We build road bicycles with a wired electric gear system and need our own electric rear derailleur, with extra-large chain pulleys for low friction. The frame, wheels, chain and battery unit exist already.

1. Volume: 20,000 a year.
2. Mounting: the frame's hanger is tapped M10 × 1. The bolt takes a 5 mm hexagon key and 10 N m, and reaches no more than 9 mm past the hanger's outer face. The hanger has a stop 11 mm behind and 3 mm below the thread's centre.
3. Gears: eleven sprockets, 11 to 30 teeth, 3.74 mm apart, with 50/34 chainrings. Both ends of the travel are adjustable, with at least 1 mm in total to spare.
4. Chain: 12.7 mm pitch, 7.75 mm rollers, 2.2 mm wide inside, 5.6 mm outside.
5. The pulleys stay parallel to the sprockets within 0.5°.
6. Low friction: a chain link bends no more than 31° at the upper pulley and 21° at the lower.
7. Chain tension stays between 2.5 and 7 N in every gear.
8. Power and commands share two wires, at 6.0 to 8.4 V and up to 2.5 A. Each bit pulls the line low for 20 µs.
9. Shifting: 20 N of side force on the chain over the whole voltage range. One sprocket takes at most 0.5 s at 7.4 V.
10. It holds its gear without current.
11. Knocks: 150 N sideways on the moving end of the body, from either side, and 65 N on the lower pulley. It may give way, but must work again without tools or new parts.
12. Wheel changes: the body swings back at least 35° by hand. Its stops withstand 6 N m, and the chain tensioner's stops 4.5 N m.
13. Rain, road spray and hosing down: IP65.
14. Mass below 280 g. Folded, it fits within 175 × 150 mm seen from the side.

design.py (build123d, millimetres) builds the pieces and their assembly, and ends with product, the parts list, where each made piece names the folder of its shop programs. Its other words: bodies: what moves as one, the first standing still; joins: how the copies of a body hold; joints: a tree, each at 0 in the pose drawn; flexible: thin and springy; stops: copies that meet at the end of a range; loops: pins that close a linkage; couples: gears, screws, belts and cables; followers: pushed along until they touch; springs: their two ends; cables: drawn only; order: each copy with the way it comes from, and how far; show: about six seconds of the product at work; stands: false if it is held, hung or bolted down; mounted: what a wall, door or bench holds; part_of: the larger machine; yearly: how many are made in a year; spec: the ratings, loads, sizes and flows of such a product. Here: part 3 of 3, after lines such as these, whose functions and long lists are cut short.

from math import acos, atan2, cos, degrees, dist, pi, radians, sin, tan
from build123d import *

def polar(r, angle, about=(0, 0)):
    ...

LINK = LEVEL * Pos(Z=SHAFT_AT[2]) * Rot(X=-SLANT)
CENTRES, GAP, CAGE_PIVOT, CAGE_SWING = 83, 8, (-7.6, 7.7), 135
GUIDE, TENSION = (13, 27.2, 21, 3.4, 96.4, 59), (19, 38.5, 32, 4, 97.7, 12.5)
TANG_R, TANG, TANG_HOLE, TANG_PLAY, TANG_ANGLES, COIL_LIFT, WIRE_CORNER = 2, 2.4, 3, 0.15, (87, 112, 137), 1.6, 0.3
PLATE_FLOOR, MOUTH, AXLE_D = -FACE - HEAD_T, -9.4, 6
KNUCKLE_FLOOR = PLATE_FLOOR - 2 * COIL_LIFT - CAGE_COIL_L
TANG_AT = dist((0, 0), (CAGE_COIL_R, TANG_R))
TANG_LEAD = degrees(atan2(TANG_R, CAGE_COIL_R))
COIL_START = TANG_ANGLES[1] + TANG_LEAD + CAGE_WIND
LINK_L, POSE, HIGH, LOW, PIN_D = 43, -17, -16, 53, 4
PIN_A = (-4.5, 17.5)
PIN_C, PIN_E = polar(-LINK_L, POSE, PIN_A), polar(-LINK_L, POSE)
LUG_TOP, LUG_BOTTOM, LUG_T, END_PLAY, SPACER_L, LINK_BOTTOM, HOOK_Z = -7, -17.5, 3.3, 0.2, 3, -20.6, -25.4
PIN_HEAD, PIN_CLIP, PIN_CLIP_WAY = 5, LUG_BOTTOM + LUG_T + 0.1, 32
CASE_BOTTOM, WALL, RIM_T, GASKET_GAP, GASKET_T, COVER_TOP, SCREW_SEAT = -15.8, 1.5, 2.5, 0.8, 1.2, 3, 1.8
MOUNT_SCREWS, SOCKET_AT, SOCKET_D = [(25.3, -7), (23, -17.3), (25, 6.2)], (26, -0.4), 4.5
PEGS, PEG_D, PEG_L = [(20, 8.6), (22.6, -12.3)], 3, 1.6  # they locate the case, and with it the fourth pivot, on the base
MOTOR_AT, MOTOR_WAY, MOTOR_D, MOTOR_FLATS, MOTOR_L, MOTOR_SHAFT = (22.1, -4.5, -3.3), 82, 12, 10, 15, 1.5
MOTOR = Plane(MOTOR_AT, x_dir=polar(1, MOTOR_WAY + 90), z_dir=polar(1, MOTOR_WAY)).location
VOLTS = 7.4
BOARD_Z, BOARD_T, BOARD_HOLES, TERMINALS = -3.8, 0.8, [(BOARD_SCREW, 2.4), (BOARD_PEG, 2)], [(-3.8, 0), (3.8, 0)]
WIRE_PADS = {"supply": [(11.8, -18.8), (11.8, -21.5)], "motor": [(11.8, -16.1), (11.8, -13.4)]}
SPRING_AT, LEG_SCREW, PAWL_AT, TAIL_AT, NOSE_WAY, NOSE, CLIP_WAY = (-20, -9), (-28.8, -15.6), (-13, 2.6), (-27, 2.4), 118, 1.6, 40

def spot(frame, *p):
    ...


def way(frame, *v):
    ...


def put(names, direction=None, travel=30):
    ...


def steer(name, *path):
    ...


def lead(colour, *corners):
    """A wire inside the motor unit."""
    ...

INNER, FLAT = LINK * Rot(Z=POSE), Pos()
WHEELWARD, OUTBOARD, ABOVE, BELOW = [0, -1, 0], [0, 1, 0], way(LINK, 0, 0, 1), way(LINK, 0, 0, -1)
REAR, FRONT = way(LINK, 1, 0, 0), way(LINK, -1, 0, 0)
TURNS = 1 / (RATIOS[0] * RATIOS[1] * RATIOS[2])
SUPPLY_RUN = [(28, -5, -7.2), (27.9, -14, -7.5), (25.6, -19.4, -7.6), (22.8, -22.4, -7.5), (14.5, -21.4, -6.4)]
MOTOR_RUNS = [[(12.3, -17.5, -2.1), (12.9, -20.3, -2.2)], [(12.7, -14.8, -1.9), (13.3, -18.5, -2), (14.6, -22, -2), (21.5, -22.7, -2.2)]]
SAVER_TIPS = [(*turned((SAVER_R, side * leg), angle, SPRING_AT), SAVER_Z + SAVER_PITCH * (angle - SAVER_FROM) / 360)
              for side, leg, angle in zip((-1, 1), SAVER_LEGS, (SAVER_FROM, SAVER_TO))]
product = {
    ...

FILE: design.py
    "springs": [{"copy": "Backlash spring-1", "from": ["outer link", spot(LINK, *PIN_A, HOOK_Z)], "to": ["inner link", spot(LINK, *PIN_E, HOOK_Z)]},
                {"copy": "Saver spring-1", "from": ["inner link", spot(INNER, *SAVER_TIPS[0])], "to": ["drive link", spot(INNER, *SAVER_TIPS[1])]},
                {"copy": "Cage spring-1", "from": ["knuckle", spot(FLAT, *polar(TANG_AT, COIL_START + TANG_LEAD, CAGE_PIVOT), KNUCKLE_FLOOR - TANG)],
                 "to": ["cage", spot(FLAT, *polar(TANG_AT, TANG_ANGLES[1], CAGE_PIVOT), PLATE_FLOOR + TANG)]}],

    "cables": [*[lead(colour, (SOCKET_AT[0] + x, SOCKET_AT[1], CASE_BOTTOM + 7), *[(a, b, z + 0.4 * x) for a, b, z in SUPPLY_RUN], (*at, BOARD_Z))
                 for colour, x, at in zip(("red", "black"), (-1, 1), WIRE_PADS["supply"])],
               *[lead(colour, (*at, BOARD_Z + BOARD_T), *run, (MOTOR * Pos(*terminal, -MOTOR_L - 2)).position)
                 for colour, at, run, terminal in zip(("yellow", "blue"), WIRE_PADS["motor"], MOTOR_RUNS, TERMINALS[::-1])]],
    "spec": {"volts": VOLTS, "ip": 65, "grams": 250, "mates": [["Hanger bolt-1", "M10x1"]],
             "work": [{"drive": "motor", "by": "motor", "out": "shift", "travel": LOW - HIGH, "newtons": 700, "rated": 4.6}],
             "loads": [{"on": "Guide pulley-1", "newtons": 20, "way": WHEELWARD},  # the chain's side force in a shift
                       {"on": "Tension pulley-1", "newtons": 65, "way": WHEELWARD}, {"on": "Knuckle-1", "newtons": 150, "way": WHEELWARD},  # knocks
                       {"joint": "cage", "newton_metres": 4.5}, {"joint": "body angle", "newton_metres": 6},  # a hand, in a wheel change
                       {"joint": "shift", "newton_metres": 2.5}]},
    "order": [
        {"group": "motor", "steps": [put("Motor-1, Motor shaft-1"), put("Worm-1", way(LINK * MOTOR, 0, 0, 1))]},
        {"group": "shaft", "steps": [put("Output shaft-1"), put("Sector-1", BELOW)]},
        {"group": "fast gear", "steps": [put("Fast pinion-1"), put("Worm wheel-1", ABOVE)]},
        {"group": "slow gear", "steps": [put("Slow pinion-1"), put("Middle wheel-1", ABOVE)]},
        {"group": "cover", "steps": [put("Cover-1"), put("Large bush-1", ABOVE)]},
        {"group": "motor unit", "steps": [
            put("Motor case-1"), put("Small bush-1", ABOVE), put("Socket-1", BELOW),  # the four wires are soldered before the cover goes on
            *[put(c, ABOVE, 40) for c in ("@shaft", "@slow gear", "@fast gear", "Magnet-1", "Board-1", "@motor", "Gasket-1", "@cover", "Small screw-1, Small screw-2", "Shaft seal-1", "Plug-1")],
            *[put(c, BELOW) for c in ("Small screw-3", "Bung-1", "O-ring-1")]]},
        {"group": "saver", "steps": [put("Drive link-1"), put("Tail rivet-1", BELOW), put("Retaining plate-1", ABOVE), put("Pivot rivet-1", BELOW)]},
        {"group": "inner link", "steps": [put("Inner link-1"), put("Saver insert-1", ABOVE), put("Small bush-2", BELOW)]},
        {"group": "knuckle", "steps": [put("Knuckle-1"), put("Pin bush-3, Pin bush-5", BELOW), put("Pin bush-4, Pin bush-6", ABOVE), put("Large bush-2", WHEELWARD), put("Large bush-3", WHEELWARD)]},
        {"group": "mount", "steps": [put("Bracket-1"), put("Hanger bolt-1", OUTBOARD), put("Bolt ring-1", WHEELWARD), put("Wave washer-1", OUTBOARD)]},
        {"group": "outer plate", "steps": [
            put("Cage axle-1"), put("Outer plate-1", WHEELWARD),  # the plate is moulded over the axle
            put("Large insert-1, Large insert-2, Small insert-1, Small insert-2", WHEELWARD), put("Large insert-3", OUTBOARD)]},
        *[{"group": name.lower(), "steps": [put(f"{name}-1"), put(f"Inner ring-{k}, Outer ring-{k}", WHEELWARD), put(f"Dust cover-{k}", OUTBOARD), put(f"Dust cover-{k + 2}", WHEELWARD)]}
          for k, name in ((1, "Guide pulley"), (2, "Tension pulley"))],
        put("Base-1"), put("Pin bush-1", BELOW), put("Pin bush-2", ABOVE),
        steer("@motor unit", way(LINK, 0, 0, PEG_L + 0.1), way(LINK, 0, -50, 0)), put("Mount screw-1, Mount screw-2, Mount screw-3", BELOW),
        put("@inner link", BELOW, 40), put("Low screw-1", way(INNER, 0, -1, 0)),
        put("Outer link-1", way(LINK, *polar(1, 115), 0)), put("Spacer-1", way(INNER, -1, -0.1, 0), 60), put("Base pin-1", BELOW),
        put("@knuckle", FRONT), put("Spacer-2", FRONT), put("Inner pin-1, Outer pin-1", BELOW),
        steer("Small clip-3", way(INNER, *polar(21, PIN_CLIP_WAY), 0), way(LINK, 0, 0, -30)), put("High screw-1", FRONT), put("Backlash spring-1", BELOW),
        # The arm is pressed on with the shaft's foot on an anvil. The saver spring is wound up as "saver" goes on
        *[put(c, ABOVE) for c in ("Saver spring-1", "Small screw-4", "Output arm-1", "@saver", "Saver screw-1")], put("Small clip-1", way(LINK, *polar(1, CLIP_WAY), 0), 12),
        put("@mount", FRONT), put("Bracket axle-1", WHEELWARD), put("Small clip-2", REAR, 12), put("Angle screw-1", REAR),
        put("Cage spring-1", WHEELWARD), put("Seal ring-1", WHEELWARD), put("@outer plate", WHEELWARD, 50), put("Cage clip-1", FRONT, 20),
        steer("Stop screw-1", [0, 5.5, 0], way(LINK, -30, 0, 0)),  # only once the clipped plate has been turned to wind its spring
        *[put(c, WHEELWARD) for c in ("@guide pulley", "@tension pulley", "Inner plate-1", "Pulley bolt-1, Pulley bolt-2, Post bolt-1, Post bolt-2")],
    ],
    "show": [{"move": {"motor": shift * TURNS, "saver": 0, "cage": cage, "guide pulley": -links * 360 / GUIDE[0], "tension pulley": links * 360 / TENSION[0]}, "seconds": seconds}
             for shift, cage, links, seconds in ((0, -75, 0, 1), (HIGH, -55, 14, 1.2), (LOW, -110, 42, 2.4), (0, -75, 56, 1.2), (0, 0, 56, 0.8))],
}
